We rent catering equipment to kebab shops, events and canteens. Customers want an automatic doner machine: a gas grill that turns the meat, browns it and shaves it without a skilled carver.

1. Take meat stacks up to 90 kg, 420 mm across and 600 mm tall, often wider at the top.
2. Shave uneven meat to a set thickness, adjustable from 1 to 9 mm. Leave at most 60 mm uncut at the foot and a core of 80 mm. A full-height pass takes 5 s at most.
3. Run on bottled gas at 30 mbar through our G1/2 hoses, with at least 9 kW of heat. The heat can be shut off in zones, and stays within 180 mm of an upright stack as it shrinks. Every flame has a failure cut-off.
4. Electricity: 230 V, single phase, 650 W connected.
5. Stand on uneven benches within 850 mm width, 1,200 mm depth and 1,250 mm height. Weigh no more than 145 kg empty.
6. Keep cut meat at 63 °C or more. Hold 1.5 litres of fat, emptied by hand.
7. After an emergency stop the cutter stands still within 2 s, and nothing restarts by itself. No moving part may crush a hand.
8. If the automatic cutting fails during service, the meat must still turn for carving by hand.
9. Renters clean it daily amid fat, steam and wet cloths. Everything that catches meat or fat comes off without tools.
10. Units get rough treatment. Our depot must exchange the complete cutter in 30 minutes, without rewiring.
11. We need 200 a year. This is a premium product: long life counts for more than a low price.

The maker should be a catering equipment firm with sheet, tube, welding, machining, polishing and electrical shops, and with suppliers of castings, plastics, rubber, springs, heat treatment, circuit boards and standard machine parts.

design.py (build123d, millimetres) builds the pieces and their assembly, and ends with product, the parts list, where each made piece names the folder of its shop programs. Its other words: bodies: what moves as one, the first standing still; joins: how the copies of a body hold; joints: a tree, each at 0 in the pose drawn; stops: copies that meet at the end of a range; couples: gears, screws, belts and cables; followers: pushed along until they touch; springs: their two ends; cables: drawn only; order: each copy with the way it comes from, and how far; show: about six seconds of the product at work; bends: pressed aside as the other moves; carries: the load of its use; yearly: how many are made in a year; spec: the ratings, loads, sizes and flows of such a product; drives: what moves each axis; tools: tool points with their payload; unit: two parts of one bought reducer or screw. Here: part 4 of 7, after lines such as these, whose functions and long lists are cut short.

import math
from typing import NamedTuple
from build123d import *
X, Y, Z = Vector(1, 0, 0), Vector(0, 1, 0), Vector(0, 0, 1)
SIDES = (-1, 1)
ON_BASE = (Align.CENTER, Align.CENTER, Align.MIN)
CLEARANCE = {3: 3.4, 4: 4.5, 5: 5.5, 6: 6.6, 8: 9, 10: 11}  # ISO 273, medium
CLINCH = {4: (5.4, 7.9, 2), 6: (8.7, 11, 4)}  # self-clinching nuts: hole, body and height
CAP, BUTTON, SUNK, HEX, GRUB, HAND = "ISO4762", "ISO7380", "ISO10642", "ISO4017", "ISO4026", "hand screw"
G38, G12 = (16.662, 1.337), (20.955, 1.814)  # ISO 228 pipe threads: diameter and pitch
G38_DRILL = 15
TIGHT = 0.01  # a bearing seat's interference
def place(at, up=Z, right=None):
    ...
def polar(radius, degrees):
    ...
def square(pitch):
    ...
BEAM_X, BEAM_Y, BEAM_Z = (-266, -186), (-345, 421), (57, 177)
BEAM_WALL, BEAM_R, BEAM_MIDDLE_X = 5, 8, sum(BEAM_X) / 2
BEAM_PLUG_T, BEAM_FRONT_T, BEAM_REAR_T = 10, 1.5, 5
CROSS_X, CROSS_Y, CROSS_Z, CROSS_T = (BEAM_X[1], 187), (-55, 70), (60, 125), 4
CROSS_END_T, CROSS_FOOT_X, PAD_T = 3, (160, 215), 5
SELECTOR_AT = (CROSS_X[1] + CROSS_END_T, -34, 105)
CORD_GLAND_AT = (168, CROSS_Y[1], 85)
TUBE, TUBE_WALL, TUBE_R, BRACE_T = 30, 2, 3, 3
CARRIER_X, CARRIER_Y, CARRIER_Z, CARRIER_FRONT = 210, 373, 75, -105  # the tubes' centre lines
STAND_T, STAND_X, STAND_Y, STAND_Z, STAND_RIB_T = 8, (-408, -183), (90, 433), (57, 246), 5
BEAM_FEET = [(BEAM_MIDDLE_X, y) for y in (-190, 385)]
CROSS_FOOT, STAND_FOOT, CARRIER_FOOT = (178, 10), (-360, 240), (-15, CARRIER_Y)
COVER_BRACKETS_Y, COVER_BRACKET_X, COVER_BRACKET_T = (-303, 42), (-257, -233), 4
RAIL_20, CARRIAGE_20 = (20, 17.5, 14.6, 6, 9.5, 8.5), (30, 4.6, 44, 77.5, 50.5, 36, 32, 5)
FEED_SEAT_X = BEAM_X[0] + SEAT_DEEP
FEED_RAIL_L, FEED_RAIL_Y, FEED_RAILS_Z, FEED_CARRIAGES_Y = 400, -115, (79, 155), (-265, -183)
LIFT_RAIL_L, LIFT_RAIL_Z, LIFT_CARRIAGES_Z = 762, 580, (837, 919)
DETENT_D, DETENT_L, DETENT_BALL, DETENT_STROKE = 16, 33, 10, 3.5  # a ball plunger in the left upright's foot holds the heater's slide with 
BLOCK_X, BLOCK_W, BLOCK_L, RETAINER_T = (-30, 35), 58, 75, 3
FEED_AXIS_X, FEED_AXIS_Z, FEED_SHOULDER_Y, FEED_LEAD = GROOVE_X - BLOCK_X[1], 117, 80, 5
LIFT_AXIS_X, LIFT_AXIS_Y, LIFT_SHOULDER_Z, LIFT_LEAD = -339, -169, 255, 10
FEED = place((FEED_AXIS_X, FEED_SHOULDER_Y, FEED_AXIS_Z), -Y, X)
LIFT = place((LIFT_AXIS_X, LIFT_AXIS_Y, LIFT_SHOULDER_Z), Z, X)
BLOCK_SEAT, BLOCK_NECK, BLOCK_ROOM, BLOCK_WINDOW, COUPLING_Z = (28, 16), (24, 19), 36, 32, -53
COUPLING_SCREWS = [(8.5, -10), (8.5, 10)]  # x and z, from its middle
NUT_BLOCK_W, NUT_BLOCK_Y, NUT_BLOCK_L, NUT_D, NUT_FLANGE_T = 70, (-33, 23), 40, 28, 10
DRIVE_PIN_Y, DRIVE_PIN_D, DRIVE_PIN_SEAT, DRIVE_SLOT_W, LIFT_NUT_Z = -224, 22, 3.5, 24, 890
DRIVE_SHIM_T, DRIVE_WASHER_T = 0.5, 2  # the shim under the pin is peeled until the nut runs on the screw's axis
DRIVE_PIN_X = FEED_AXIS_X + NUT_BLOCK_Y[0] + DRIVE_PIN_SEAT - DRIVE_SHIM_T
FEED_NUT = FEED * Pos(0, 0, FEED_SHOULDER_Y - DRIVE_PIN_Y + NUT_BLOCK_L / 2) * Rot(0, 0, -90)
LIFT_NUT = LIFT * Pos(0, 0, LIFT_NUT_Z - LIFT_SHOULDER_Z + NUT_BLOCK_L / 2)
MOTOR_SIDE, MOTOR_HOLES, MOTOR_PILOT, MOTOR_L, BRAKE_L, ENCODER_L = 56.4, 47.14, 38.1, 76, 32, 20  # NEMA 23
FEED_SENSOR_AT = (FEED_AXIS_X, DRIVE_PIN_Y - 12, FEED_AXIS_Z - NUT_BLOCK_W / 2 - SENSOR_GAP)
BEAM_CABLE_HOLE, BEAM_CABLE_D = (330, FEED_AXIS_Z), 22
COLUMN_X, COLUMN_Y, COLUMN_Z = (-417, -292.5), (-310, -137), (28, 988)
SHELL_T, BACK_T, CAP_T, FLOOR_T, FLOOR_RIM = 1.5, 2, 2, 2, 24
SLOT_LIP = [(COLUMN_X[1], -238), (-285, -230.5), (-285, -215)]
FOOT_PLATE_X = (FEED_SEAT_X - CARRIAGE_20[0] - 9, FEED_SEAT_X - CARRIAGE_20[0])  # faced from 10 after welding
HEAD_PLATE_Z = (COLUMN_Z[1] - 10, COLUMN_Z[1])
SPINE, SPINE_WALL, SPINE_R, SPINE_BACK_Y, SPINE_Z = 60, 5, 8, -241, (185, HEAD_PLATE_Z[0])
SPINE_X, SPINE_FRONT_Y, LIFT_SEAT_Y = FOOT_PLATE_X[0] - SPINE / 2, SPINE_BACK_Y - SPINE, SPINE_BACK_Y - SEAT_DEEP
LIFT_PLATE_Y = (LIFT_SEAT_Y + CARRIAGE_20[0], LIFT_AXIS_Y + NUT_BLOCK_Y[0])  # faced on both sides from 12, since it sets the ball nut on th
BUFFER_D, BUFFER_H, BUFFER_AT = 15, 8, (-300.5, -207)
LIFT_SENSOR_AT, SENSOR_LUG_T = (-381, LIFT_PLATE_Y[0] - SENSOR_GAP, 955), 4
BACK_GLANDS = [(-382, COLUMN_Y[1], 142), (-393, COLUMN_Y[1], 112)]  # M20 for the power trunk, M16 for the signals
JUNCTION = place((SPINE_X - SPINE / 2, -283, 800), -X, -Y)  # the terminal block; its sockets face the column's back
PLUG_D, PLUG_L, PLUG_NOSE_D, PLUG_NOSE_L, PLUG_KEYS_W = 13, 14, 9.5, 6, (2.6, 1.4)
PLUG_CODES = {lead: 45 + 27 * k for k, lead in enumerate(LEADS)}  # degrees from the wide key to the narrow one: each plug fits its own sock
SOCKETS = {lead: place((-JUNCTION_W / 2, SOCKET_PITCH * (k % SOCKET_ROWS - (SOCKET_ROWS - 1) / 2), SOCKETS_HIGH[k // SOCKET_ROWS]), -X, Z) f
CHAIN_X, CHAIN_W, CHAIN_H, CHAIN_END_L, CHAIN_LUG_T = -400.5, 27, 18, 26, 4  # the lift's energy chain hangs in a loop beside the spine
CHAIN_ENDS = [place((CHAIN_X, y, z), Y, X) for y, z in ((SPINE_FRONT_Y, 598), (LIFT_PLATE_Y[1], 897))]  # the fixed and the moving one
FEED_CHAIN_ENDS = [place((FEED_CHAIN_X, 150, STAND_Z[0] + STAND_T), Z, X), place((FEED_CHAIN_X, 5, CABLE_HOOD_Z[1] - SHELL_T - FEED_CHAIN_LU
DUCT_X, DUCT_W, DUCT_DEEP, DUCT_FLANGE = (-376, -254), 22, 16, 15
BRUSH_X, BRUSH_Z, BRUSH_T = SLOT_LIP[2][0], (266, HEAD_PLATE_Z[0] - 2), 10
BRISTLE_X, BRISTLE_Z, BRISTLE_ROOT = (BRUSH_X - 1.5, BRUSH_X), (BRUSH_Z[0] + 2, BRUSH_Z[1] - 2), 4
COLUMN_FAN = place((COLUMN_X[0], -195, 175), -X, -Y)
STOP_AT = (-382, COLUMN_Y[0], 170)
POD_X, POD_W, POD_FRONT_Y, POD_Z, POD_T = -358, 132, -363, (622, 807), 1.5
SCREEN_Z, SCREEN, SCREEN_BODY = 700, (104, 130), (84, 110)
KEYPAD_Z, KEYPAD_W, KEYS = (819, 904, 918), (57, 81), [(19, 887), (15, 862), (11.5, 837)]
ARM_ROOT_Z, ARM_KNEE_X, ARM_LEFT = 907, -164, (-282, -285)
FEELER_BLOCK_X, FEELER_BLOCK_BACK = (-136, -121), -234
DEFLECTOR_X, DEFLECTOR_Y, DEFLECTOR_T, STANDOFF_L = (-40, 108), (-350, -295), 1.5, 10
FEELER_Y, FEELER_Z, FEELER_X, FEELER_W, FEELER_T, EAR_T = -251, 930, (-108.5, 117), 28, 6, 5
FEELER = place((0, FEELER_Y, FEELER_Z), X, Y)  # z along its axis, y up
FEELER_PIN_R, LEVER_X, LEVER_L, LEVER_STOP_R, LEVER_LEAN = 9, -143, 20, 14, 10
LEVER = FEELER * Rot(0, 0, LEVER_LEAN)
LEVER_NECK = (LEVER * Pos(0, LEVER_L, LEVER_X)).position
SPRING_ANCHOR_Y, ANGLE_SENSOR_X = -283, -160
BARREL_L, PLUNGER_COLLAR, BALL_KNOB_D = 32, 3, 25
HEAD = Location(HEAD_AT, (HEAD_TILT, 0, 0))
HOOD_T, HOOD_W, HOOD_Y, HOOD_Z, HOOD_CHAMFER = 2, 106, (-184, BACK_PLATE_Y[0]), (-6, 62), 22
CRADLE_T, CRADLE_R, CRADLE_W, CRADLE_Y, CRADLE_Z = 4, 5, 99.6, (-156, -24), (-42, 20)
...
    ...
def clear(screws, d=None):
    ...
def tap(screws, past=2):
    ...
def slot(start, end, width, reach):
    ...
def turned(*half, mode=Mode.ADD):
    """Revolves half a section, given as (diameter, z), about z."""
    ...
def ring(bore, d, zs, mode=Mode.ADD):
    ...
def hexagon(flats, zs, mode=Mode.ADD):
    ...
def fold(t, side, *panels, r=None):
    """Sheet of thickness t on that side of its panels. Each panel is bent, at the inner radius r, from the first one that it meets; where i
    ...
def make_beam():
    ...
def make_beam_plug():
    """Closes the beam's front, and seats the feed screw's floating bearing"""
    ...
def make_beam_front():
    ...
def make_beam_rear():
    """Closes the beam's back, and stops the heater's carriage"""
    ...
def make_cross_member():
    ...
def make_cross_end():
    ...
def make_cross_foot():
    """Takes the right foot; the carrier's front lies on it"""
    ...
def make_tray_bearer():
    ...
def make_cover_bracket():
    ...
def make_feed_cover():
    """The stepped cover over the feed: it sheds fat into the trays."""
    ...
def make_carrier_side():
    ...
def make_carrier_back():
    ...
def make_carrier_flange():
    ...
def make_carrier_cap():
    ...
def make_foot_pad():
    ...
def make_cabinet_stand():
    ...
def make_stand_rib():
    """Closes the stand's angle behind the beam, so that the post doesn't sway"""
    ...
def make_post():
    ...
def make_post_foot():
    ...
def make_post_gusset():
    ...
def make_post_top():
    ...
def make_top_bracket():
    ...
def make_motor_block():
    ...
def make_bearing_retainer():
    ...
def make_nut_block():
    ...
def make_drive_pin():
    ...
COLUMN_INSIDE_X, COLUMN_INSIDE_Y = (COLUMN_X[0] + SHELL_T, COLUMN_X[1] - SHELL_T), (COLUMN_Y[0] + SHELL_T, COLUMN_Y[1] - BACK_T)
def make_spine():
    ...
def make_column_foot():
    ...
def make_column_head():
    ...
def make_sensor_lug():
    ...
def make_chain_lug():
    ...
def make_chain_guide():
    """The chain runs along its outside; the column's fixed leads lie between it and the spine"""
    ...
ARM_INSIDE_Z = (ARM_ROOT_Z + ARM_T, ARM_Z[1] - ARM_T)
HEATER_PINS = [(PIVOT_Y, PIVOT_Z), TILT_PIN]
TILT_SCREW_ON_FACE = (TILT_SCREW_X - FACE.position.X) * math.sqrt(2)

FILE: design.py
def make_venturi():
    (outlet, inlet), (throat_start, throat_end) = VENTURI_X, VENTURI_THROAT_X
    with BuildPart() as venturi:  # from the jet: intake cone, throat, and a diffuser of 5 degrees
        turned((VENTURI_MOUTH, outlet), (VENTURI_D, outlet), (VENTURI_D, inlet), (VENTURI_MOUTH, inlet), (VENTURI_THROAT, throat_end), (VENTURI_THROAT, throat_start))
    return venturi.part

def make_manifold():
    with BuildPart() as manifold:  # 1/2 inch pipe; +x points to the back
        turned(*[c[:2] for c in rect((MANIFOLD_D - 2 * MANIFOLD_WALL, MANIFOLD_D), MANIFOLD_Z)])
        drill([(0, 0, z + TAP_RISE) for z in BURNERS_Z], Vector(*polar(1, 135)), 12, MANIFOLD_D)
        drill([(0, 0, INLET_Z)], X, 12, MANIFOLD_D)
    return manifold.part


def make_manifold_cap():
    with BuildPart() as cap:
        Cylinder(MANIFOLD_D / 2 - 1, HEATER_PLATE_T, align=ON_BASE)
    return cap.part


def make_tap_boss():
    start, crest, end = 7.5, MANIFOLD_D / 2, 15.5
    with BuildPart() as boss:  # M8x1; z = 0 is the manifold's axis
        turned((8, start), (11.9, start), (11.9, crest), (14, crest), (14, end - 0.5), (13, end), (8, end))
    return boss.part


def make_gas_inlet():
    start, end, thread = MANIFOLD_D / 2 - MANIFOLD_WALL, INLET_END - MANIFOLD_AT.Y, G12[0]
    with BuildPart() as inlet:
        turned((9, start), (11.9, start), (11.9, MANIFOLD_D / 2), (INLET_D, MANIFOLD_D / 2), (INLET_D, end - 19), (thread, end - 16), (thread, end - 1.3), (thread - 2.6, end), (9, end))
    return inlet.part


def make_inlet_bracket():
    """Takes the hose's pull and the spanner's torque off the taps"""
    with BuildPart() as bracket:
        pad(on_y(HEATER_BACK, rect(INLET_BRACKET_X, INLET_BRACKET_Z, 4)), Y * BRACE_T)
        drill([(MANIFOLD_AT.X, HEATER_BACK, INLET_Z)], Y, INLET_D + 0.2, BRACE_T)
        clear(INLET_SCREWS)
    return bracket.part


def make_heater_back():
    with BuildPart() as back:
        pad(on_y(HEATER_BACK, rect((HEATER_X[0] + 2, HEATER_X[1] - 2), (HEATER_BACK_Z, HEATER_Z[1]), 3)), Y * HEATER_T)
        clear(HEATER_BACK_SCREWS)
        cut(on_y(HEATER_BACK, rect((INLET_BRACKET_X[0] - 2, HEATER_X[1] + 5), (HEATER_BACK_Z - 5, INLET_BRACKET_Z[1] + 2), 4)), Y * HEATER_T)
        for x in (-110, 30):
            for k in range(5):
                slot((x, HEATER_BACK, 850 + 14 * k), (x + 110, HEATER_BACK, 850 + 14 * k), 5, Y * HEATER_T)
    return back.part


def make_tilt_plate():
    with BuildPart() as plate:  # in the frame of the taps' face
        block(about(0, 56), about(TILT_SCREW_Z, 84), (-HEATER_T - TILT_PLATE_T, -HEATER_T), 4)
        tap(TILT_PLATE_SCREWS)
        middle = TILT_SCREW_ON_FACE + HEATER_T + TILT_PLATE_T / 2
        slot((middle - 4, TILT_SCREW_Z, 0), (middle + 4, TILT_SCREW_Z, 0), 10, -Z * 6)
    return plate.part


def make_tilt_nut():
    seat = FACE.position.Y + TILT_SCREW_X - FACE.position.X + (HEATER_T + TILT_PLATE_T) * math.sqrt(2)
    with BuildPart() as nut:
        rods([(0, TILT_NUT_END, 0)], -Y, TILT_NUT_D, 40)
        split(bisect_by=Plane((0, seat, 0), z_dir=(-1, 1, 0)))
        drill([(0, TILT_NUT_END, 0)], -Y, 8, 40)
    return nut.part


def wing(side):
    """Its pivot is the z axis."""
    face, (first, second), (stub, notch) = -WING_OFFSET, WING_LEGS, WING_NOTCH
    low, top = HEATER_Z[0] - HEATER_PLATE_T - WING_SHIM, HEATER_Z[1] + HEATER_PLATE_T + WING_SHIM
    dx, dy = polar(second, -WING_KINK)
    teeth = [polar(QUADRANT_R - root, a + ahead) for a in QUADRANT_TEETH for root, ahead in ((0, 0), (1.5, QUADRANT_TEETH.step / 2))]
    panels = [on_y(face, [(0, low), (stub, low), (stub, notch, 15), (first, notch), (first, top), (0, top)]),
              *walls(on_z, (notch, top - 4), [(first, face), (first + dx, face + dy)]),
              on_z(top, [(0, face), (first - 6, face), (first - 6, teeth[0][1], 2), *teeth[:-1], (-11, -4, 4)]),
              on_z(low, [(0, face), (stub, face), (stub, 0, 2), (9, 9, 4), (-9, 9, 6), (-9, -4, 4)])]
    fold(WING_T, -Y, *[[(side * c[0], *c[1:]) for c in panel] for panel in panels])
    drill([(0, 0, low - WING_T)], Z, 6.2, top - low + 2 * WING_T)


def make_right_wing():
    with BuildPart() as right:
        wing(1)
    return right.part


def make_left_wing():
    with BuildPart() as left:
        wing(-1)
    return left.part


def make_apron():
    """Leads the fat from the radiants into the rear tray, which slides out under it."""
    span, strap = about(0, APRON_W), about(0, 44)
    (front, _), (back, _), _ = APRON
    with BuildPart() as apron:
        slope, = walls(on_x, span, APRON[:2])
        fold(HEATER_T, Z, slope, *walls(on_x, strap, [*APRON[1:], (FRAME_Y, 234)]), *[on_x(x, [*APRON[:2], (back, APRON_LIP_Z), (front, APRON_LIP_Z, 3)]) for x in span])
        clear(APRON_SCREWS)
    return apron.part


def make_apron_screw():
    with BuildPart() as screw:  # 12 x 30; its grip stands before the hooks
        turned((0, -6), (3.2, -6), (4, -5.6), (4, 0), (8, 0), (8, 14), (11, 14), (12, 14.5), (12, 23.5), (11, 24), (0, 24))
    return screw.part


# ---------------------------------------------------------------- bought parts

# Screw heads: diameter, height and socket
HEADS = {CAP: {3: (5.5, 3, 2.5), 4: (7, 4, 3), 5: (8.5, 5, 4), 6: (10, 6, 5), 8: (13, 8, 6), 10: (16, 10, 8)},
         BUTTON: {3: (5.7, 1.65, 2), 4: (7.6, 2.2, 2.5), 5: (9.5, 2.75, 3), 6: (10.5, 3.3, 4)},
         SUNK: {4: (8.96, 0, 2.5), 5: (11.2, 0, 3)}, HEX: {6: (10, 4, 0)}, GRUB: {4: (4, 0, 2)}}
# Ball bearings: bore, inner ring, outside and width
BEARINGS = {"688": (8, 10.6, 16, 5), "6000": (10, 15.1, 26, 8), "6001": (12, 17.1, 28, 8), "6003": (17, 22.8, 35, 10), "6900": (10, 13.8, 22, 6)}
FEED_THREAD_L, LIFT_THREAD_L = FEED_SHOULDER_Y - BEAM_Y[0] - BEAM_PLUG_T, HEAD_PLATE_Z[0] - LIFT_SHOULDER_Z
FOOT_STUD, SENSOR_L, GLAND_L, FILTER_T, SCREEN_T = (21, 74), 45, 25, 8, 6
KNOB_ANGLE = 35
JET_X = VENTURI_X[1] + 12


def make_ring(bore, d, zs):
    with BuildPart() as part:
        ring(bore, d, zs)
    return part.part


def make_screw(standard, d, length):
    across, high, socket = HEADS[standard][d]
    shank = [(0, -length), (0.8 * d, -length), (d, 0.1 * d - length)]
    with BuildPart() as screw:
        if standard == SUNK:
            turned(*shank, (d, -0.62 * d), (across, 0), (0, 0))
        elif standard == BUTTON:
            turned(*shank, (d, 0), (across, 0), (across, 0.15 * high), (0.85 * across, 0.6 * high), (0.55 * across, high), (0, high))
        elif standard == CAP:
            turned(*shank, (d, 0), (across, 0), (across, 0.9 * high), (across - 0.2 * high, high), (0, high))
        else:
            turned(*shank, (d, 0), (0, 0))
        if standard == HEX:
            hexagon(across, (0, high))
        else:
            hexagon(socket, (high - 0.4 * d, high), Mode.SUBTRACT)
    return screw.part


def make_shoulder_screw(d, shoulder):
    ground, head = d + 0.98, 2 * d + 2
    with BuildPart() as screw:  # z = 0 is the shoulder's foot
        turned((0, -d), (d - 1, -d), (d, 0.5 - d), (d, 0), (ground, 0), (ground, shoulder), (head, shoulder), (head, shoulder + 2), (head - 2, shoulder + 3), (0, shoulder + 3))
        hexagon(3, (shoulder + 1, shoulder + 3), Mode.SUBTRACT)
    return screw.part


def make_nut(d, flats, high):
    with BuildPart() as nut:
        hexagon(flats, (0, high))
        Hole(d / 2)
    return nut.part


def make_clinch_nut(d):
    hole, body, high = CLINCH[d]
    with BuildPart() as nut:
        turned((d, -0.9), (hole, -0.9), (hole, 0), (body, 0), (body, high), (d, high))
    return nut.part


def make_grommet(hole, bore, t):
    with BuildPart() as grommet:  # the panel lies from z = 0 to -t, and the lip snaps in behind it
        turned((bore, 2, 0.4 * bool(bore)), (hole + 4, 2, 0.8), (hole + 4, 0), (hole, 0), (hole, -t), (hole + 1.2, -t), (hole - 1, -t - 3), (bore, -t - 3))
    return grommet.part


def make_anchor_pin():
    with BuildPart() as pin:  # the spring's loop lies in its neck; the grooves swell its other end
        turned((0, 0), (3.5, 0), (4, 0.3), (4, 3.5), (2.8, 3.5), (2.8, 4.5), (4, 4.5), (4, 11), (4.05, 12), (4.05, 19.7), (3.5, 20), (0, 20))
    return pin.part


def make_standoff(length=STANDOFF_L):
    with BuildPart() as standoff:
        hexagon(7, (0, length))
        rods([(0, 0, 0)], -Z, 4, 8)
        drill([(0, 0, length)], -Z, 4, 7)
    return standoff.part


def make_weld_stud(d, length):
    with BuildPart() as stud:
        turned((0, 0), (d + 1.5, 0), (d + 1.5, 1), (d, 1), (d, length), (0, length))
    return stud.part


def make_dowel(d, length):
    with BuildPart() as dowel:
        Cylinder(d / 2, length, align=ON_BASE)
        chamfer(dowel.edges().filter_by(GeomType.CIRCLE), d / 16)
    return dowel.part


def make_circlip(groove, outside, t, gap):
    with BuildPart() as clip:
        ring(groove, outside, (0, t))
        block(about(0, gap), (-outside, 0), (0, t), mode=Mode.SUBTRACT)
    return clip.part


def make_ball(d):
    with BuildPart() as ball:
        Sphere(d / 2)
    return ball.part


def make_detent_body():
    lip = 0.6
    with BuildPart() as body:  # its nose is at z = 0; a rolled lip keeps the ball over its spring
        turned((0, -DETENT_L), (DETENT_D - 2.4, -DETENT_L), (DETENT_D, 1.2 - DETENT_L), (DETENT_D, -1.2), (DETENT_D - 2.4, 0), (DETENT_BALL - 0.12, 0), (DETENT_BALL - 0.12, -lip), (DETENT_BALL + 0.1, -lip), (DETENT_BALL + 0.1, -20), (0, -20))
        hexagon(8, (-DETENT_L, 6.4 - DETENT_L), Mode.SUBTRACT)
    return body.part


def make_inner_ring(size):
    bore, inner, _, width = BEARINGS[size]
    return make_ring(bore, inner, (0, width))


def make_outer_ring(size, flange=0):
    _, inner, outside, width = BEARINGS[size]
    with BuildPart() as outer:  # its seals stand back from the faces
        turned((inner + 0.1, 0.3), (outside - 3, 0.3), (outside - 3, 0), (outside, 0), (outside, width), (outside - 3, width), (outside - 3, width - 0.3), (inner + 0.1, width - 0.3))
        if flange:
            ring(outside - 1, outside + 2, (0, flange))
    return outer.part


def make_wave_spring(bore, outside, t, high):
    wave = (high - t) / 2
    rims = [Edge.make_spline([(*polar(d / 2, a), wave + polar(wave, 3 * a)[0]) for a in range(0, 360, 10)], periodic=True) for d in (bore, outside)]
    with BuildPart() as washer:  # at its working height
        extrude(Face.make_surface_from_curves(*rims), t, dir=Z)
    return washer.part


def make_taper_cup():
    with BuildPart() as cup:
        turned((31, 0), (40, 0), (40, 11), (36, 11))
    return cup.part


def make_taper_cone():
    with BuildPart() as cone:
        turned((17, 1.1), (31.45, 1.1), (35.95, 11), (26, 12.5), (26, 13.25), (17, 13.25))
    return cone.part


def make_lip_seal(bore, outside):
    with BuildPart() as seal:
        turned((bore, 1), (bore + 3, 1), (bore + 3, 5), (outside - 3, 5), (outside - 3, 0), (outside, 0), (outside, 7), (bore + 1, 7), (bore + 1, 3), (bore, 2))
    return seal.part


def make_bush():
    with BuildPart() as bush:
        turned((TIP_D, -BUSH_L), (12, -BUSH_L), (12, 0), (18, 0), (18, 1), (TIP_D, 1))
    return bush.part


def make_key():
    with BuildPart() as key:
        with BuildSketch(Plane.YZ):
            SlotOverall(KEY_L, KEY_W, rotation=90)
        extrude(amount=KEY_W)
    return key.part


def make_foot():
    with BuildPart() as foot:
        turned((0, 0), (50, 0), (50, 5), (22, 14), (10, 14), (10, FOOT_STUD[1]), (0, FOOT_STUD[1]))
        hexagon(17, (14, FOOT_STUD[0]))
    return foot.part


def make_buffer():
    with BuildPart() as buffer:
        turned((0, -6), (4, -6), (4, 0), (BUFFER_D, 0), (BUFFER_D, BUFFER_H, 1), (0, BUFFER_H))
    return buffer.part


def rail_section(size, play=0):
    wide, high, waist = size[0] / 2 + play, size[1], size[2] / 2 + play
    half = [(wide, 0), (wide, 0.45 * high), (waist, 0.58 * high), (waist, 0.68 * high), (wide, 0.8 * high), (wide, high + play)]
    return half + [(-y, z) for y, z in half[::-1]]


def make_rail(size, length):
    with BuildPart() as rail:
        pad(on_x(-length / 2, rail_section(size)), X * length)
        with Locations(*[(x, 0, size[1]) for x in rail_holes(length)]):
            CounterBoreHole(size[3] / 2, size[4] / 2, size[5])
    return rail.part


def make_carriage(rail, size):
    high, gap, wide, length, steel, _, _, d = size
    with BuildPart() as carriage:
        block(about(0, steel), about(0, wide), (gap, high))
        block(about(0, length), about(0, wide - 1), (gap, high - 1))
        cut(on_x(-length / 2, rail_section(rail, 0.1)), X * length)
        drill(on_z(high, carriage_holes(size)), -Z, d, d + 1)
    return carriage.part


def make_ball_screw(length):
    with BuildPart() as screw:
        turned((0, -51), (10, -51), (10, -36), (12, -36), (12, 0), (16, 0), (16, length - 1), (13.6, length), (10, length), (10, length + 6), (9.6, length + 6), (9.6, length + 7.1), (10, length + 7.1), (10, length + 9), (0, length + 9))
    return screw.part


def make_ball_nut(length):
    with BuildPart() as nut:
        ring(16.1, 48, (0, NUT_FLANGE_T))
        block(about(0, 48), about(0, 40), (0, NUT_FLANGE_T), mode=Mode.INTERSECT)
        ring(16.1, NUT_D, (NUT_FLANGE_T - length, 0))
        clear(NUT_SCREWS)
    return nut.part


def make_bearing_nut():
    with BuildPart() as nut:
        turned((12, -30), (22, -30), (22, -22), (17, -22), (17, -BLOCK_SEAT[1]), (12.1, -BLOCK_SEAT[1]), (12.1, -22), (12, -22))
        block(about(0, 19), about(0, 19), (-30, 0), mode=Mode.INTERSECT)
    return nut.part


def make_coupling():
    with BuildPart() as coupling:
        turned((8, -15), (25, -15), (25, -5), (22, -5), (22, 5), (25, 5), (25, 15), (10, 15), (10, 0), (8, 0))
        drill(on_y(-13, COUPLING_SCREWS), Y, 5, 12)
    return coupling.part


def motor_section(chamfered):
    half = MOTOR_SIDE / 2
    return [c for a, b in ((1, 1), (-1, 1), (-1, -1), (1, -1)) for c in [(a * half, b * (half - chamfered)), (a * (half - chamfered), b * half)][:: a * b]]


def make_stepper():
    with BuildPart() as motor:
        pad(on_z(0, motor_section(4)), -Z * 5)
        pad(on_z(-5, motor_section(4)), -Z * (MOTOR_L - 5))
        drill(on_z(-5, square(MOTOR_HOLES)), -Z, 10, MOTOR_L)
        rods([(0, 0, 0)], Z, MOTOR_PILOT, 1.6)
        clear(MOTOR_SCREWS, 5.1)
        Hole(4.05)
    return motor.part


def make_stepper_shaft():
    with BuildPart() as shaft:
        turned((0, -MOTOR_L + 1), (8, -MOTOR_L + 1), (8, 20.5), (7, 21), (0, 21))
        block((3.5, 5), about(0, 8), (6, 21), mode=Mode.SUBTRACT)
    return shaft.part


def make_motor_end(length):
    """The brake or the encoder, behind the motor."""
    with BuildPart() as end:
        pad(on_z(0, motor_section(15)), -Z * length)
    return end.part


def make_reducer_case():
    (low, top), middle = REDUCER_Z, sum(REDUCER_Z) / 2
    with BuildPart() as case:
        block((-40, 40), (-40, WORM_Y + 22), REDUCER_Z, 8)
        rods([(30, WORM_Y, middle)], X, 40, 20)
        pad(on_x(REDUCER_FACE_X - 8, rect(about(WORM_Y, 58), about(middle, 58), 4)), X * 8)
        ring(0, 25.1, REDUCER_Z, Mode.SUBTRACT)
        ring(0, 2 * WORM_Y - 16, about(middle, 16.2), Mode.SUBTRACT)
        drill([WORM.position], -X, 16.1, 90)
        drill([WORM.position], -X, MOTOR_PILOT + 0.1, 2)
        drill(WORM_SCREW.moved(WORM).places, Z, 6, 20)
        tap(HOUSING_SCREWS)
        tap(MOTOR_SCREWS.moved(WORM), 1)
    return case.part


def make_worm_wheel():
    with BuildPart() as wheel:
        ring(REDUCER_BORE, 25, REDUCER_Z)
        ring(REDUCER_BORE, 2 * WORM_Y - 17, about(sum(REDUCER_Z) / 2, 16))
        block((0, 9.3), about(0, KEY_W), REDUCER_Z, mode=Mode.SUBTRACT)
    return wheel.part


def make_worm():
    with BuildPart() as worm:
        turned((8, 3), (16, 3), (16, 89), (0, 89), (0, 23), (8, 23))
        block((3.5, 5), about(0, 6), (7, 23))
        drill([(8, 0, WORM_SCREW.places[0][2])], -X, 4, 5)
    return worm.part


def make_stator():
    low, top = STATOR_Y
    with BuildPart() as stator:
        ring(35, 50, STATOR_Y)
        ring(37.6, 46.8, (low - 4, top + 4))
    return stator.part


def make_sensor():
    with BuildPart() as sensor:  # its face is at z = 0
        rods([(0, 0, 0)], -Z, 8, SENSOR_L)
    return sensor.part


def make_angle_sensor():
    with BuildPart() as sensor:
        block(about(ANGLE_SENSOR_X, 12), about(FEELER_Y, 20), (ARM_INSIDE_Z[0], FEELER_Z + 10), 2)
        tap(ANGLE_SENSOR_SCREWS)
    return sensor.part


def make_ball_knob():
    with BuildPart() as knob:
        with Locations((0, 0, 10)):
            Sphere(BALL_KNOB_D / 2)
        split(bisect_by=Plane.XY)
        drill([(0, 0, 0)], Z, 6, 11)
    return knob.part


def make_brush():
    face = COLUMN_INSIDE_Y[1] - BRUSH_T - BRISTLE_ROOT
    with BuildPart() as holder:
        block(about(BRUSH_X, BRUSH_T), (face, COLUMN_INSIDE_Y[1]), BRUSH_Z)
        block(BRISTLE_X, (face, face + BRISTLE_ROOT), BRISTLE_Z, mode=Mode.SUBTRACT)
        tap(BRUSH_SCREWS)
    return holder.part


def make_bristles():
    lip = SLOT_LIP[2][1]
    with BuildPart() as bristles:
        block(BRISTLE_X, (lip + 0.5, COLUMN_INSIDE_Y[1] - BRUSH_T), BRISTLE_Z)
        block(BRISTLE_X, (lip, LIFT_PLATE_Y[1] + DUCT_DEEP + 1), (ARM_ROOT_Z - 6, BRISTLE_Z[1]), mode=Mode.SUBTRACT)
    return bristles.part


def make_chain_end(wide, high):
    with BuildPart() as end:
        block(about(0, wide), about(0, CHAIN_END_L), (0, high))
        block(about(0, wide - 7), about(0, CHAIN_END_L), (2, high), mode=Mode.SUBTRACT)
        clear(CHAIN_SCREWS)
    return end.part


def plug_keys(frame, lead, mode=Mode.ADD):
    for angle, wide in zip((0, PLUG_CODES[lead]), PLUG_KEYS_W):
        with Locations(frame * Rot(0, 0, angle)):
            Box(PLUG_D / 2 - 0.7, wide, PLUG_NOSE_L, align=(Align.MIN, Align.CENTER, Align.MAX), mode=mode)


def plug_seat(frame, lead):
    with Locations(frame):
        Cylinder(PLUG_NOSE_D / 2 - TIGHT, PLUG_NOSE_L, align=(Align.CENTER, Align.CENTER, Align.MAX), mode=Mode.SUBTRACT)
    plug_keys(frame, lead, Mode.SUBTRACT)


def make_coded_plug(lead):
    with BuildPart() as plug:
        turned((0, -PLUG_NOSE_L), (PLUG_NOSE_D - 1, -PLUG_NOSE_L), (PLUG_NOSE_D, 0.5 - PLUG_NOSE_L), (PLUG_NOSE_D, 0), (PLUG_D, 0), (PLUG_D, PLUG_L - 1), (PLUG_D - 2, PLUG_L), (0, PLUG_L))
        plug_keys(Pos(), lead)
    return plug.part


def make_motor_socket():
    wide, deep, high = MOTOR_SOCKET_SIZE
    with BuildPart() as socket:
        block(about(0, wide), about(0, deep), (0, high), 2)
        plug_seat(MOTOR_SOCKET_MOUTH, "Blade")
        tap(MOTOR_SOCKET_SCREWS.moved(MOTOR_SOCKET.inverse()))
    return socket.part


def make_fan(side, deep, pitch, d):
    with BuildPart() as fan:
        block(about(0, side), about(0, side), (0, deep), side / 16)
        ring(0.42 * side, 0.95 * side, (0, deep), Mode.SUBTRACT)
        for k in range(7):
            pad(on_z(deep / 4, [polar(0.2 * side, k * 360 / 7 + a) for a in (0, 30)] + [polar(0.44 * side, k * 360 / 7 + a) for a in (48, 16)]), Z * deep / 2)
        block(about(0, side), about(0, side / 20), (deep - 2, deep))
        drill(on_z(0, square(pitch)), Z, d, deep)
    return fan.part


def make_filter(wide, high, t, pitch, d):
    with BuildPart() as frame:
        block(about(0, wide), about(0, high), (0, t), 4)
        for k in range(-3, 4):
            slot((-0.36 * pitch, k * pitch / 8, 0), (0.36 * pitch, k * pitch / 8, 0), pitch / 14, Z * t)
        drill(on_z(0, square(pitch)), Z, CLEARANCE[d], t)
    return frame.part


def screen_plate(size, y, t, r):
    pad(on_y(y, rect(about(POD_X, size[0]), about(SCREEN_Z, size[1]), r)), -Y * t)


def make_screen_case():
    with BuildPart() as case:
        screen_plate(SCREEN, POD_FRONT_Y, SCREEN_T, 3)
        screen_plate(SCREEN_BODY, POD_FRONT_Y + 30, 30, 2)
        tap(SCREEN_SCREWS, 1)
    return case.part


SCREEN_GLASS = rect(about(POD_X, 62), about(SCREEN_Z - 3, 92))


def make_screen_bezel():
    with BuildPart() as bezel:
        screen_plate((SCREEN[0] - 8, SCREEN[1] - 8), POD_FRONT_Y - SCREEN_T, 1.5, 2)
        cut(on_y(POD_FRONT_Y - SCREEN_T, SCREEN_GLASS), -Y * 2)
    return bezel.part


def make_screen_glass():
    with BuildPart() as glass:
        pad(on_y(POD_FRONT_Y - SCREEN_T, SCREEN_GLASS), -Y)
    return glass.part


def make_keypad():
    (low, shoulder, top), (narrow, wide) = KEYPAD_Z, KEYPAD_W
    with BuildPart() as keypad:
        with BuildSketch(Plane((POD_X, COLUMN_Y[0], 0), x_dir=X, z_dir=-Y)) as sketch:
            with BuildLine():
                Polyline((wide / 2, shoulder), (narrow / 2, low), (-narrow / 2, low), (-wide / 2, shoulder))
                ThreePointArc((-wide / 2, shoulder), (0, top), (wide / 2, shoulder))
            make_face()
            fillet(sketch.vertices(), 3)
        extrude(amount=1.5)
        rods([(POD_X + s * x, COLUMN_Y[0], z) for x, z in KEYS for s in SIDES], -Y, 15, 2.5)
    return keypad.part


def make_switch_body(top):
    """A 22 mm panel switch, without its contact blocks; z = 0 is the collar's seat."""
    with BuildPart() as body:
        turned((0, -26), (22, -26), (22, 0), (29.5, 0), (29.5, top - 1), (27.5, top), (16.2, top), (16.2, -8), (0, -8))
    return body.part


def make_contact_block():
    with BuildPart() as contacts:
        block(about(0, 20), about(0, 30), (-47, -26), 2)
    return contacts.part


def make_stop_head():
    with BuildPart() as head:
        turned((0, -2), (16, -2), (16, 16), (30, 16), (30, 19), (40, 22), (40, 31, 2), (20, 33), (0, 33))
    return head.part


def make_stop_label():
    with BuildPart() as label:
        block(about(0, 36), about(0, 52), (-1, 0), 4)
        Hole(22.3 / 2)
    return label.part


def make_selector_handle():
    with BuildPart() as handle:
        turned((0, -7.9), (16, -7.9), (16, 8.1), (24, 8.1), (24, 12), (0, 12))
        block(about(0, 7), about(0, 24), (12, 18), 3)
    return handle.part


def make_gland(d, flats, bore):
    with BuildPart() as gland:
        turned((0, -8), (d, -8), (d, 0), (d - 0.8, 0), (d - 0.8, 5.5), (d + 5.2, 5.5), (d + 5.2, 19), (d - 0.8, GLAND_L), (0, GLAND_L))
        hexagon(flats, (0, 3.5))
        drill([(0, 0, -8)], Z, bore, GLAND_L + 8)
    return gland.part


def make_plug():
    with BuildPart() as plug:
        turned((0, 0), (36.8, 0), (36.8, 17.5), (39.5, 18), (39.5, 22), (22, 40), (12, 62), (0, 62))
        rods([(s * 9.5, 0, 0) for s in SIDES], -Z, 4.8, 19)
    return plug.part


def make_supply(size, holes):
    with BuildPart() as supply:
        block(about(0, size[0]), about(0, size[1]), (0, size[2]))
        drill(on_z(0, holes), Z, 4, 5)
    return supply.part


def make_unit(wide, high, kind, leads=()):
    """A unit for the panel, with an ear at each end."""
    ear = UNIT_EARS[kind]
    with BuildPart() as unit:
        block(about(0, wide), about(0, 2 * ear + 9), (0, 3))
        block(about(0, wide), about(0, 2 * ear - 10), (0, high), 1)
        drill([(0, s * ear, 0) for s in SIDES], Z, CLEARANCE[4], 3)
        for lead in leads:
            plug_seat(SOCKETS[lead], lead)
    return unit.part


def make_contactor():
    (x, z), wall = CONTACTOR_AT, CABINET_Y[0] + CABINET_T
    with BuildPart() as contactor:
        block(about(x, 45), (wall, wall + 57), about(z, 58), 2)
        tap(CONTACTOR_SCREWS)
    return contactor.part


def make_element():
    (ends, tip), half = ELEMENT_X, ELEMENT_GAP / 2
    with BuildPart() as element:
        with BuildLine(Plane.XY.offset(BATH_Z[0] - ELEMENT_D / 2)) as path:
            leg = Line((ends, ELEMENT_Y - half), (tip - half, ELEMENT_Y - half))
            turn = JernArc(leg @ 1, leg % 1, half, 180)
            Line(turn @ 1, (ends, ELEMENT_Y + half))
        with BuildSketch(Plane(path.wire() @ 0, z_dir=X)):
            Circle(ELEMENT_D / 2)
        sweep()
    return element.part


def make_element_block():
    with BuildPart() as terminals:
        block(about(0, 20), about(0, 28), (0, 16), 2)
        drill([(0, 0, 0)], Z, STUD_HOLE, 16)
        drill([(0, 0, 0)], Z, *STUD_RELIEF)
        drill([(0, 0, ELEMENT_CLAMP_T)], Z, 13, 16)
    return terminals.part


def make_handle():
    foot = HANDLE_PITCH / 2 + 11
    with BuildPart() as handle:  # z = 0 is its seat
        pad(on_y(-9, [(-foot, 0), (18 - foot + 6, 0), (28 - foot + 6, 24, 4), (foot - 34, 24, 4), (foot - 24, 0), (foot, 0), (foot - 4, 14), (foot - 22, 38, 6), (22 - foot, 38, 6), (4 - foot, 14)]), Y * 18)
        chamfer([e for side in handle.faces().filter_by(Axis.Y) for e in side.edges() if e.center().Z > 0.1], 2.5)
        drill([(s * HANDLE_PITCH / 2, 0, 0) for s in SIDES], Z, 6, 12)
    return handle.part


def make_valve_body():
    stem = (0, -VALVE_PLUG_D / 2, VALVE_STEM_Z)
    with BuildPart() as body:  # G3/8
        rods([(0, 0, 0)], -Z, G38[0], DRAIN_THREAD_L - 1)
        hexagon(VALVE_FLATS, (0, VALVE_L))
        ring(VALVE_FLATS - 0.5, 2 * VALVE_FLATS, VALVE_WAIST, Mode.SUBTRACT)
        rods([(0, 0, VALVE_STEM_Z)], Y, VALVE_PLUG_D + 2, 13)
        Hole(DRAIN_PORT / 2)
        drill([(0, 0, VALVE_L)], -Z, G38_DRILL, 9.5)
        drill([stem], Y, VALVE_PLUG_D + 0.05, 20)
    return body.part


def make_valve_handle():
    with BuildPart() as handle:
        rods([(0, -VALVE_PLUG_D / 2, VALVE_STEM_Z)], Y, VALVE_PLUG_D, 22)
        pad(on_x(-2.5, [(13.5, VALVE_STEM_Z - 9), (18, VALVE_STEM_Z - 14, 2), (26, VALVE_STEM_Z - 14, 1), (26, VALVE_STEM_Z + 14, 1), (18, VALVE_STEM_Z + 14, 2), (13.5, VALVE_STEM_Z + 9)]), X * 5)
        drill([(0, 0, 0)], Z, DRAIN_PORT, VALVE_L)
    return handle.part


def make_plaque():
    (w, h, t), pitch = PLAQUE, 8
    ports = [Wire.make_circle(1.6, Plane(((a + b % 2 / 2 - 0.25) * pitch, -t, b * pitch * 0.9), z_dir=Y)) for a in range(-9, 10) for b in range(-8, 9)]
    with BuildPart() as plaque:  # its face stands in the frame's window
        pad(on_y(0, rect(about(0, w), about(0, h))), -Y * t)
        extrude(Face(outline(on_y(-t, rect(*[about(0, side - 0.4) for side in WINDOW], 2))).outer_wire(), ports), HEATER_PLATE_T, dir=-Y, clean=False)
    return plaque.part


TAP_WAY = Vector(-1, 0, -1).normalized()  # the nozzle points to the burner


def make_tap_body():
    seat, (reach, inlet), outlet = -HEATER_T, TAP_INLET, Vector(0, 0, TAP_OUTLET)
    nozzle = NOZZLE_AT.X - JET_X
    with BuildPart() as body:
        block(about(0, 10), about(0, 40), (seat - 4, seat), 4)
        turned((0, seat), (21, seat), (21, -36), (14, -40), (14, -80), (0, -80))
        rods([(0, 0, inlet)], X, 11, 14)
        rods([(0, 0, inlet)], X, 8, reach - 7.5)
        rods([outlet], TAP_WAY, 10, nozzle)
        turned((0, seat), (6.1, seat), (6.1, -6), (12.04, -6), (12.04, -32), (3, -32), (3, TAP_OUTLET - 1.5), (0, TAP_OUTLET - 1.5), mode=Mode.SUBTRACT)
        drill([(0, 0, inlet)], X, 4, reach)
        drill([outlet], TAP_WAY, 3, nozzle)
        drill([outlet + TAP_WAY * nozzle], -TAP_WAY, 6, 5.5)
        tap(TAP_SCREWS, 0.2)
    return body.part


def make_tap_plug():
    with BuildPart() as plug:
        turned((0, 17), (6, 17), (6, -6), (12, -6), (12, -32), (3, -32), (3, TAP_INLET[1] + 2), (0, TAP_INLET[1] + 2))
        drill([(0, 0, TAP_INLET[1])], X, 3, 6)
        block(about(0, 6), (1.6, 3), (4, 17), mode=Mode.SUBTRACT)
    return plug.part


def make_jet():
    with BuildPart() as jet:
        rods([(0, 0, 0)], -Z, 6, 4.5)
        hexagon(7, (0, 3))
        turned((0, -4.5), (3, -4.5), (3, 1), (0.85, 2), (0.85, 3), (0, 3), mode=Mode.SUBTRACT)
    return jet.part


def make_gas_knob():
    skirt = 5
    with BuildPart() as knob:  # it is hollow over the tap's screws, and can be pushed in as far as its skirt stands off the cheek
        turned((0, skirt), (12, skirt), (12, skirt + 3), (52, skirt + 3), (52, skirt), (58, skirt), (58, 10), (55, 12), (0, 13))
        with BuildSketch(Plane.XY.offset(11)):
            Rectangle(44, 15, rotation=KNOB_ANGLE)
        extrude(amount=14, taper=8)
        with BuildSketch(Plane.XY.offset(skirt)):  # the spindle's D
            Circle(3)
            with Locations((0, 3)):
                Rectangle(6, 2.8, mode=Mode.SUBTRACT)
        extrude(amount=17 - skirt, mode=Mode.SUBTRACT)
        for angle, d in ((55, 5), (115, 6), (190, 4)):  # the marks of its settings
            drill([(*polar(23, angle), 11.4)], Z, d, 1.5)
    return knob.part


def make_thermocouple():
    with BuildPart() as probe:  # z = 0 is the frame's back; the tip stands before the plaque
        with BuildLine():
            FilletPolyline((0, 0, 5), (0, 0, 8.5), (-24, 0, 8.5), radius=2.5)
        with BuildSketch(Plane.XY.offset(5)):
            Circle(1.2)
        sweep()
        turned((0, -9), (7, -9), (7, 0), (4, 0), (4, 5.5), (0, 5.5))
    return probe.part

def make_burner_stud():
    with BuildPart() as stud:
        turned((0, 0), (7.5, 0), (7.5, 1), (6, 1), (6, BURNER_STUD_L), (4, BURNER_STUD_L), (4, BURNER_STUD_L - 7), (0, BURNER_STUD_L - 7))
    return stud.part


def make_gasket():
    with BuildPart() as gasket:  # as squeezed
        pad(on_y(0, rect(*[about(0, side) for side in PLAQUE[:2]])), -Y * GASKET_T)
        cut(on_y(0, rect(*[about(0, side - 2 * GASKET_W) for side in PLAQUE[:2]], 3)), -Y * GASKET_T)
    return gasket.part


def make_tilt_knob():
    length = PIVOT_Y - TILT_KNOB_Y
    with BuildPart() as knob:
        hexagon(40, (0, 17))
        chamfer(knob.edges().group_by(Axis.Z)[-1], 2)
        rods([(0, 0, 0)], -Z, 8, length - 2 * TILT_BALL)
        rods([(0, 0, 0)], -Z, TILT_NECK, length - TILT_BALL / 2)
        with Locations((0, 0, TILT_BALL / 2 - length)):
            Sphere(TILT_BALL / 2)
    return knob.part


# ---------------------------------------------------------------- where the copies stand

DRIVES = (FEED, LIFT)
MOTORS = [FEED * Pos(0, 0, -BLOCK_L), LIFT * Pos(0, 0, -BLOCK_L), WORM]  # feed, lift and skewer
SCREW_ENDS = [FEED * Pos(0, 0, FEED_THREAD_L), LIFT * Pos(0, 0, LIFT_THREAD_L)]
FIXED_BEARINGS = [drive * Pos(0, 0, z) for drive in DRIVES for z in (-BLOCK_SEAT[1], -BLOCK_SEAT[1] / 2)]
FEELER_BEARINGS = [FEELER * place((0, 0, x + s * 1.1), Z * -s) for s, x in zip(SIDES, FEELER_BLOCK_X)]
FEET = [*on_z(BEAM_Z[0], BEAM_FEET), (*CROSS_FOOT, CROSS_Z[0] - PAD_T), (*STAND_FOOT, STAND_Z[0]), (*CARRIER_FOOT, CARRIER_Z - TUBE / 2 - PAD_T)]  # where they enter the base
FANS = (COLUMN_FAN, CABINET_FAN)
STOP, SELECTOR = place(Vector(STOP_AT) - Y, -Y, X), place(SELECTOR_AT, X, Y)
DRAIN = place(Vector(DRAIN_AT) + X * DRAIN_SOCKET_L, X, Y)
GLANDS = [place(at, Y) for at in (CORD_GLAND_AT, *on_y(CABINET_Y[1], CABINET_GLANDS), ELEMENT_GLAND_AT, BACK_GLANDS[1])]
GLAND_WALLS = [CROSS_T, *[CABINET_T] * len(CABINET_GLANDS), TRAY_T, BACK_T]
TRUNK_GLANDS, TRUNK_GLAND_WALLS = [place(at, Y) for at in (*on_y(CABINET_Y[1], [TRUNK_GLAND]), BACK_GLANDS[0])], [CABINET_T, BACK_T]
COLUMN_PLUGS = {lead: JUNCTION * socket for lead, socket in SOCKETS.items()}
MOTOR_PLUG = HEAD * MOTOR_SOCKET * MOTOR_SOCKET_MOUTH
ELEMENT_SEATS = [place(at, -Z) * Pos(0, 0, ELEMENT_CLAMP_T) for at in ELEMENT_STUDS]
THICKNESS = HEAD * place((0, HOOD_Y[0], KNOB_Z), -Y, -X)
WING_SEATS = [(HEATER_Z[1] + HEATER_PLATE_T, Z), (HEATER_Z[0] - HEATER_PLATE_T, -Z)]
WING_PIVOTS = [place((s * WING_PIVOT[0], WING_PIVOT[1], z), up) for s in SIDES for z, up in WING_SEATS]
GUIDE_SPOTS = [HEAD * place((s * CRADLE_W / 2, y, z), X * s) for s in SIDES for y, z in GUIDE_PINS]
PIVOT_SPOTS = [place((UPRIGHTS_X[0], *HEATER_PINS[0]), -X), *[place((UPRIGHTS_X[1], *at), X) for at in HEATER_PINS]]
FEELER_SPRING_AT = place((LEVER_X, SPRING_ANCHOR_Y + 2, LEVER_NECK.Z), Y)
TILT_SPRING_AT = place((LUG_X, TILT_SPRING_Y, LUG_EYE_Z), Y)
PROBES = [place((PROBE_X, FRAME_Y + HEATER_PLATE_T, z), -Y, X) for z in BURNERS_Z]
PLUG = place((40, -20, 19.75), X, Y)

SCREWS = {  # each set, and the frames that it stands in
    "Feed rail screw": (FEED_RAIL_SCREWS,), "Feed carriage screw": (FEED_CARRIAGE_SCREWS,), "Drive pin screw": (DRIVE_PIN_SCREW,),
    "Beam front screw": (BEAM_FRONT_SCREWS,), "Beam rear screw": (BEAM_REAR_SCREWS,), "Carrier screw": (CARRIER_SCREWS,),
    "Heater rail screw": (HEATER_RAIL_SCREWS,), "Heater carriage screw": (HEATER_CARRIAGE_SCREWS,), "Heater stop screw": (HEATER_STOP_SCREW,),
    "Cover screw": (COVER_SCREWS,), "Stand screw": (STAND_SCREWS,), "Post screw": (POST_SCREWS,), "Bracket screw": (BRACKET_SCREWS,),
    "Housing screw": (HOUSING_SCREWS,), "Hub screw": (HUB_SCREW, *HUB_SEATS[::2]), "Bath side screw": (BATH_SIDE_SCREWS,),
    "Bath rear screw": (BATH_REAR_SCREWS,), "Handle screw": (HANDLE_SCREWS,), "Feed block screw": (FEED_BLOCK_SCREWS, FEED),
    "Lift block screw": (LIFT_BLOCK_SCREWS, LIFT), "Retainer screw": (RETAINER_SCREWS, *DRIVES), "Motor screw": (MOTOR_SCREWS, *MOTORS),
    "Worm screw": (WORM_SCREW, WORM), "Ball nut screw": (NUT_SCREWS, FEED_NUT, LIFT_NUT), "Nut block screw": (NUT_BLOCK_SCREWS, LIFT_NUT), "Lift rail screw": (LIFT_RAIL_SCREWS,),
    "Lift carriage screw": (LIFT_CARRIAGE_SCREWS,), "Column floor screw": (COLUMN_FLOOR_SCREWS,), "Shell front screw": (SHELL_FRONT_SCREWS,),
    "Shell right screw": (SHELL_RIGHT_SCREWS,), "Shell left screw": (SHELL_LEFT_SCREWS,), "Column back screw": (BACK_SCREWS,),
    "Brush screw": (BRUSH_SCREWS,), "Column cap screw": (CAP_SCREWS,), "Column cap bolt": (CAP_BOLTS,), "Pod top screw": (POD_TOP_SCREWS,),
    "Pod bottom screw": (POD_BOTTOM_SCREWS,), "Screen screw": (SCREEN_SCREWS,), "Fan screw": (FAN_SCREWS, *FANS), "Junction screw": (JUNCTION_SCREWS,),
    "Arm screw": (ARM_SCREWS,), "Arm floor screw": (ARM_FLOOR_SCREWS,), "Arm fan screw": (ARM_FAN_SCREWS,), "Angle sensor screw": (ANGLE_SENSOR_SCREWS,),
    "Deflector screw": (DEFLECTOR_SCREWS,), "Lever screw": (LEVER_SCREW, LEVER), "Blade motor screw": (BLADE_MOTOR_SCREWS, HEAD),
    "End shield screw": (END_SHIELD_SCREWS, HEAD), "Cabinet screw": (CABINET_SCREWS,), "Panel screw": (PANEL_SCREWS,),
    "Contactor screw": (CONTACTOR_SCREWS,), "Door screw": (DOOR_SCREWS[0], Pos(), Pos(2 * DOOR_SCREWS[0].places[0][0], sum(CABINET_Y)) * Rot(0, 0, 180)),
    "Supply screw": (SUPPLY_SCREWS, PANEL), "Unit screw": (UNIT_SCREWS, PANEL), "Board screw": (BOARD_SCREWS, PANEL), "Earth screw": (EARTH_SCREW, PANEL),
    "Burner screw": (BURNER_SCREWS, *BURNERS), "Tap screw": (TAP_SCREWS, *TAPS), "Tilt plate screw": (TILT_PLATE_SCREWS, FACE),
    "Apron screw": (APRON_SCREWS,), "Heater back screw": (HEATER_BACK_SCREWS,), "Slider screw": (SLIDER_SCREW,), "Inlet screw": (INLET_SCREWS,),
    "Chain screw": (CHAIN_SCREWS, *CHAIN_ENDS), "Duct screw": (DUCT_SCREWS,), "Motor socket screw": (MOTOR_SOCKET_SCREWS, HEAD), "Element cover screw": (ELEMENT_COVER_SCREWS,),
    "Feed chain screw": (CHAIN_SCREWS, *FEED_CHAIN_ENDS), "Bath bracket screw": (BATH_BRACKET_SCREWS,),
}


def spots(name):
    return SCREWS[name][0].spots(*SCREWS[name][1:])


def at_each(places, piece):
    return [at * piece for at in places]


def screws(name):
    return at_each(spots(name), make_screw(*SCREWS[name][0][:3]))


def column_plug(lead):
    return COLUMN_PLUGS[lead] * make_coded_plug(lead)


def under(name, depth, turned_over=False):
    """The places so far down the screws' shanks."""
    return [at * Pos(0, 0, -depth) * Rot(180 * turned_over, 0, 0) for at in spots(name)]


FLOOR_NUTS = [at for name, t in (("Column floor screw", FOOT_PLATE_X[1] - FOOT_PLATE_X[0]), ("Shell front screw", SHELL_T), ("Shell left screw", SHELL_T), ("Column back screw", BACK_T))
              for at in under(name, t + FLOOR_T, True) if at.position.Z < COLUMN_Z[0] + FLOOR_RIM]
POD_NUTS = [at for name in ("Pod top screw", "Pod bottom screw") for at in under(name, POD_T + FLOOR_T, True)]
EARTH_STUDS = [place((-340, 200, CABINET_Z[0] + CABINET_FLOOR_T)), place((DOOR_X + CABINET_T, 260, 400), X), place((-168, -108, BATH_Z[0]), -Z)]  # cabinet, door and bath
EARTH_SEATS = [*under("Earth screw", 1.6), *[at * Pos(0, 0, 1) for at in EARTH_STUDS]]

if __name__ == "__main__":
    assembly = Compound(children=[
        make_beam(),  # Beam-1
        make_beam_plug(),  # Beam plug-1
        make_beam_front(),  # Beam front-1
        make_beam_rear(),  # Beam rear-1
        place((BEAM_X[0], *BEAM_CABLE_HOLE), -X) * make_grommet(BEAM_CABLE_D, 16, BEAM_WALL),  # Beam grommet-1
        make_cross_member(),  # Cross member-1
        make_cross_end(),  # Cross end-1
        make_cross_foot(),  # Cross foot-1
        *at_each([Pos(x, 0) for x in TRAY_BEARERS_X], make_tray_bearer()),  # Tray bearer
        *at_each([Pos(0, y) for y in COVER_BRACKETS_Y], make_cover_bracket()),  # Cover bracket
        make_feed_cover(),  # Feed cover-1
        make_carrier_side(),  # Carrier side-1
        make_carrier_back(),  # Carrier back-1
        make_carrier_flange(),  # Carrier flange-1
        make_carrier_cap(),  # Carrier cap-1
        Pos(*CARRIER_FOOT, CARRIER_Z - TUBE / 2) * make_foot_pad(),  # Foot pad-1
        *at_each(under("Carrier screw", 1.6), make_ring(8.4, 16, (0, 1.6))),  # Carrier washer
        *at_each([Pos(*at[:2]) for at in FEET], make_foot()),  # Levelling foot
        *at_each([place(at, -Z) for at in FEET], make_nut(10, 16, 5)),  # Foot nut
        make_cabinet_stand(),  # Cabinet stand-1
        make_stand_rib(),  # Stand rib-1
        make_post(),  # Post-1
        make_post_foot(),  # Post foot-1
        make_post_gusset(),  # Post gusset-1
        make_post_top(),  # Post top-1
        make_top_bracket(),  # Top bracket-1
        Pos(0, 0, BRACKET_Z) * make_bush(),  # Top bush-1
        SELECTOR * make_switch_body(8),  # Selector body-1
        SELECTOR * make_contact_block(),  # Selector contacts-1
        SELECTOR * make_selector_handle(),  # Selector handle-1
        SELECTOR * Pos(0, 0, -CROSS_END_T) * make_ring(22, 29, (-6, 0)),  # Selector nut-1
        *at_each(GLANDS, make_gland(16, 19, 10)),  # Cable gland
        *at_each([at * Pos(0, 0, -t - 2.8) for at, t in zip(GLANDS, GLAND_WALLS)], make_nut(16, 19, 2.8)),  # Gland nut
        *at_each(TRUNK_GLANDS, make_gland(20, 24, 13)),  # Trunk gland
        *at_each([at * Pos(0, 0, -t - 3) for at, t in zip(TRUNK_GLANDS, TRUNK_GLAND_WALLS)], make_nut(20, 24, 3)),  # Trunk gland nut
        PLUG * make_plug(),  # Mains plug-1

        *at_each([place((FEED_SEAT_X, FEED_RAIL_Y, z), -X, Y) for z in FEED_RAILS_Z], make_rail(RAIL_20, FEED_RAIL_L)),  # Feed rail
        *at_each([place((FEED_SEAT_X, y, z), -X, Y) for z in FEED_RAILS_Z for y in FEED_CARRIAGES_Y], make_carriage(RAIL_20, CARRIAGE_20)),  # Feed carriage
        place((SPINE_X, LIFT_SEAT_Y, LIFT_RAIL_Z), Y, Z) * make_rail(RAIL_20, LIFT_RAIL_L),  # Lift rail-1
        *at_each([place((SPINE_X, LIFT_SEAT_Y, z), Y, Z) for z in LIFT_CARRIAGES_Z], make_carriage(RAIL_20, CARRIAGE_20)),  # Lift carriage
        *at_each(DRIVES, make_motor_block()),  # Motor block
        *at_each(DRIVES, make_bearing_retainer()),  # Bearing retainer
        *at_each([FEED_NUT, LIFT_NUT], make_nut_block()),  # Nut block
        place((FOOT_PLATE_X[1], DRIVE_PIN_Y, FEED_AXIS_Z), X) * make_drive_pin(),  # Drive pin-1
        place((DRIVE_PIN_X, DRIVE_PIN_Y, FEED_AXIS_Z), X) * make_ring(11, DRIVE_PIN_D - 1, (0, DRIVE_SHIM_T)),  # Drive shim-1
        *at_each(under("Drive pin screw", DRIVE_WASHER_T), make_ring(10.5, 20, (0, DRIVE_WASHER_T))),  # Drive washer
        FEED * make_ball_screw(FEED_THREAD_L),  # Feed ball screw-1
        LIFT * make_ball_screw(LIFT_THREAD_L),  # Lift ball screw-1
        FEED_NUT * make_ball_nut(50),  # Feed ball nut-1
        LIFT_NUT * make_ball_nut(57),  # Lift ball nut-1
        *at_each(FIXED_BEARINGS, make_inner_ring("6001")),  # Fixed bearing inner
        *at_each(FIXED_BEARINGS, make_outer_ring("6001")),  # Fixed bearing outer
        *at_each(SCREW_ENDS, make_inner_ring("6900")),  # Floating bearing inner
        *at_each(SCREW_ENDS, make_outer_ring("6900")),  # Floating bearing outer
        *at_each([at * Pos(0, 0, 6) for at in SCREW_ENDS], make_circlip(9.6, 13.2, 1, 2.4)),  # Screw circlip
        *at_each(DRIVES, make_bearing_nut()),  # Bearing nut
        *at_each([at * Pos(0, 0, COUPLING_Z) for at in DRIVES], make_coupling()),  # Coupling
        *at_each(MOTORS, make_stepper()),  # Stepper
        *at_each(MOTORS, make_stepper_shaft()),  # Stepper shaft
        MOTORS[1] * Pos(0, 0, -MOTOR_L) * make_motor_end(BRAKE_L),  # Lift brake-1
        *at_each([at * Pos(0, 0, -MOTOR_L - brake) for at, brake in zip(MOTORS, (0, BRAKE_L, 0))], make_motor_end(ENCODER_L)),  # Encoder
        *at_each([place(FEED_SENSOR_AT), place(LIFT_SENSOR_AT, Y)], make_sensor()),  # Home sensor
        *at_each([place((*FEED_SENSOR_AT[:2], BEAM_Z[0]), -Z), place((LIFT_SENSOR_AT[0], SPINE_BACK_Y - 8, LIFT_SENSOR_AT[2]), Y)], make_nut(8, 13, 4)),  # Sensor nut

        make_spine(),  # Spine-1
        make_column_foot(),  # Column foot-1
        make_column_head(),  # Column head-1
        make_sensor_lug(),  # Sensor lug-1
        make_chain_lug(),  # Chain lug-1
        make_chain_guide(),  # Chain guide-1
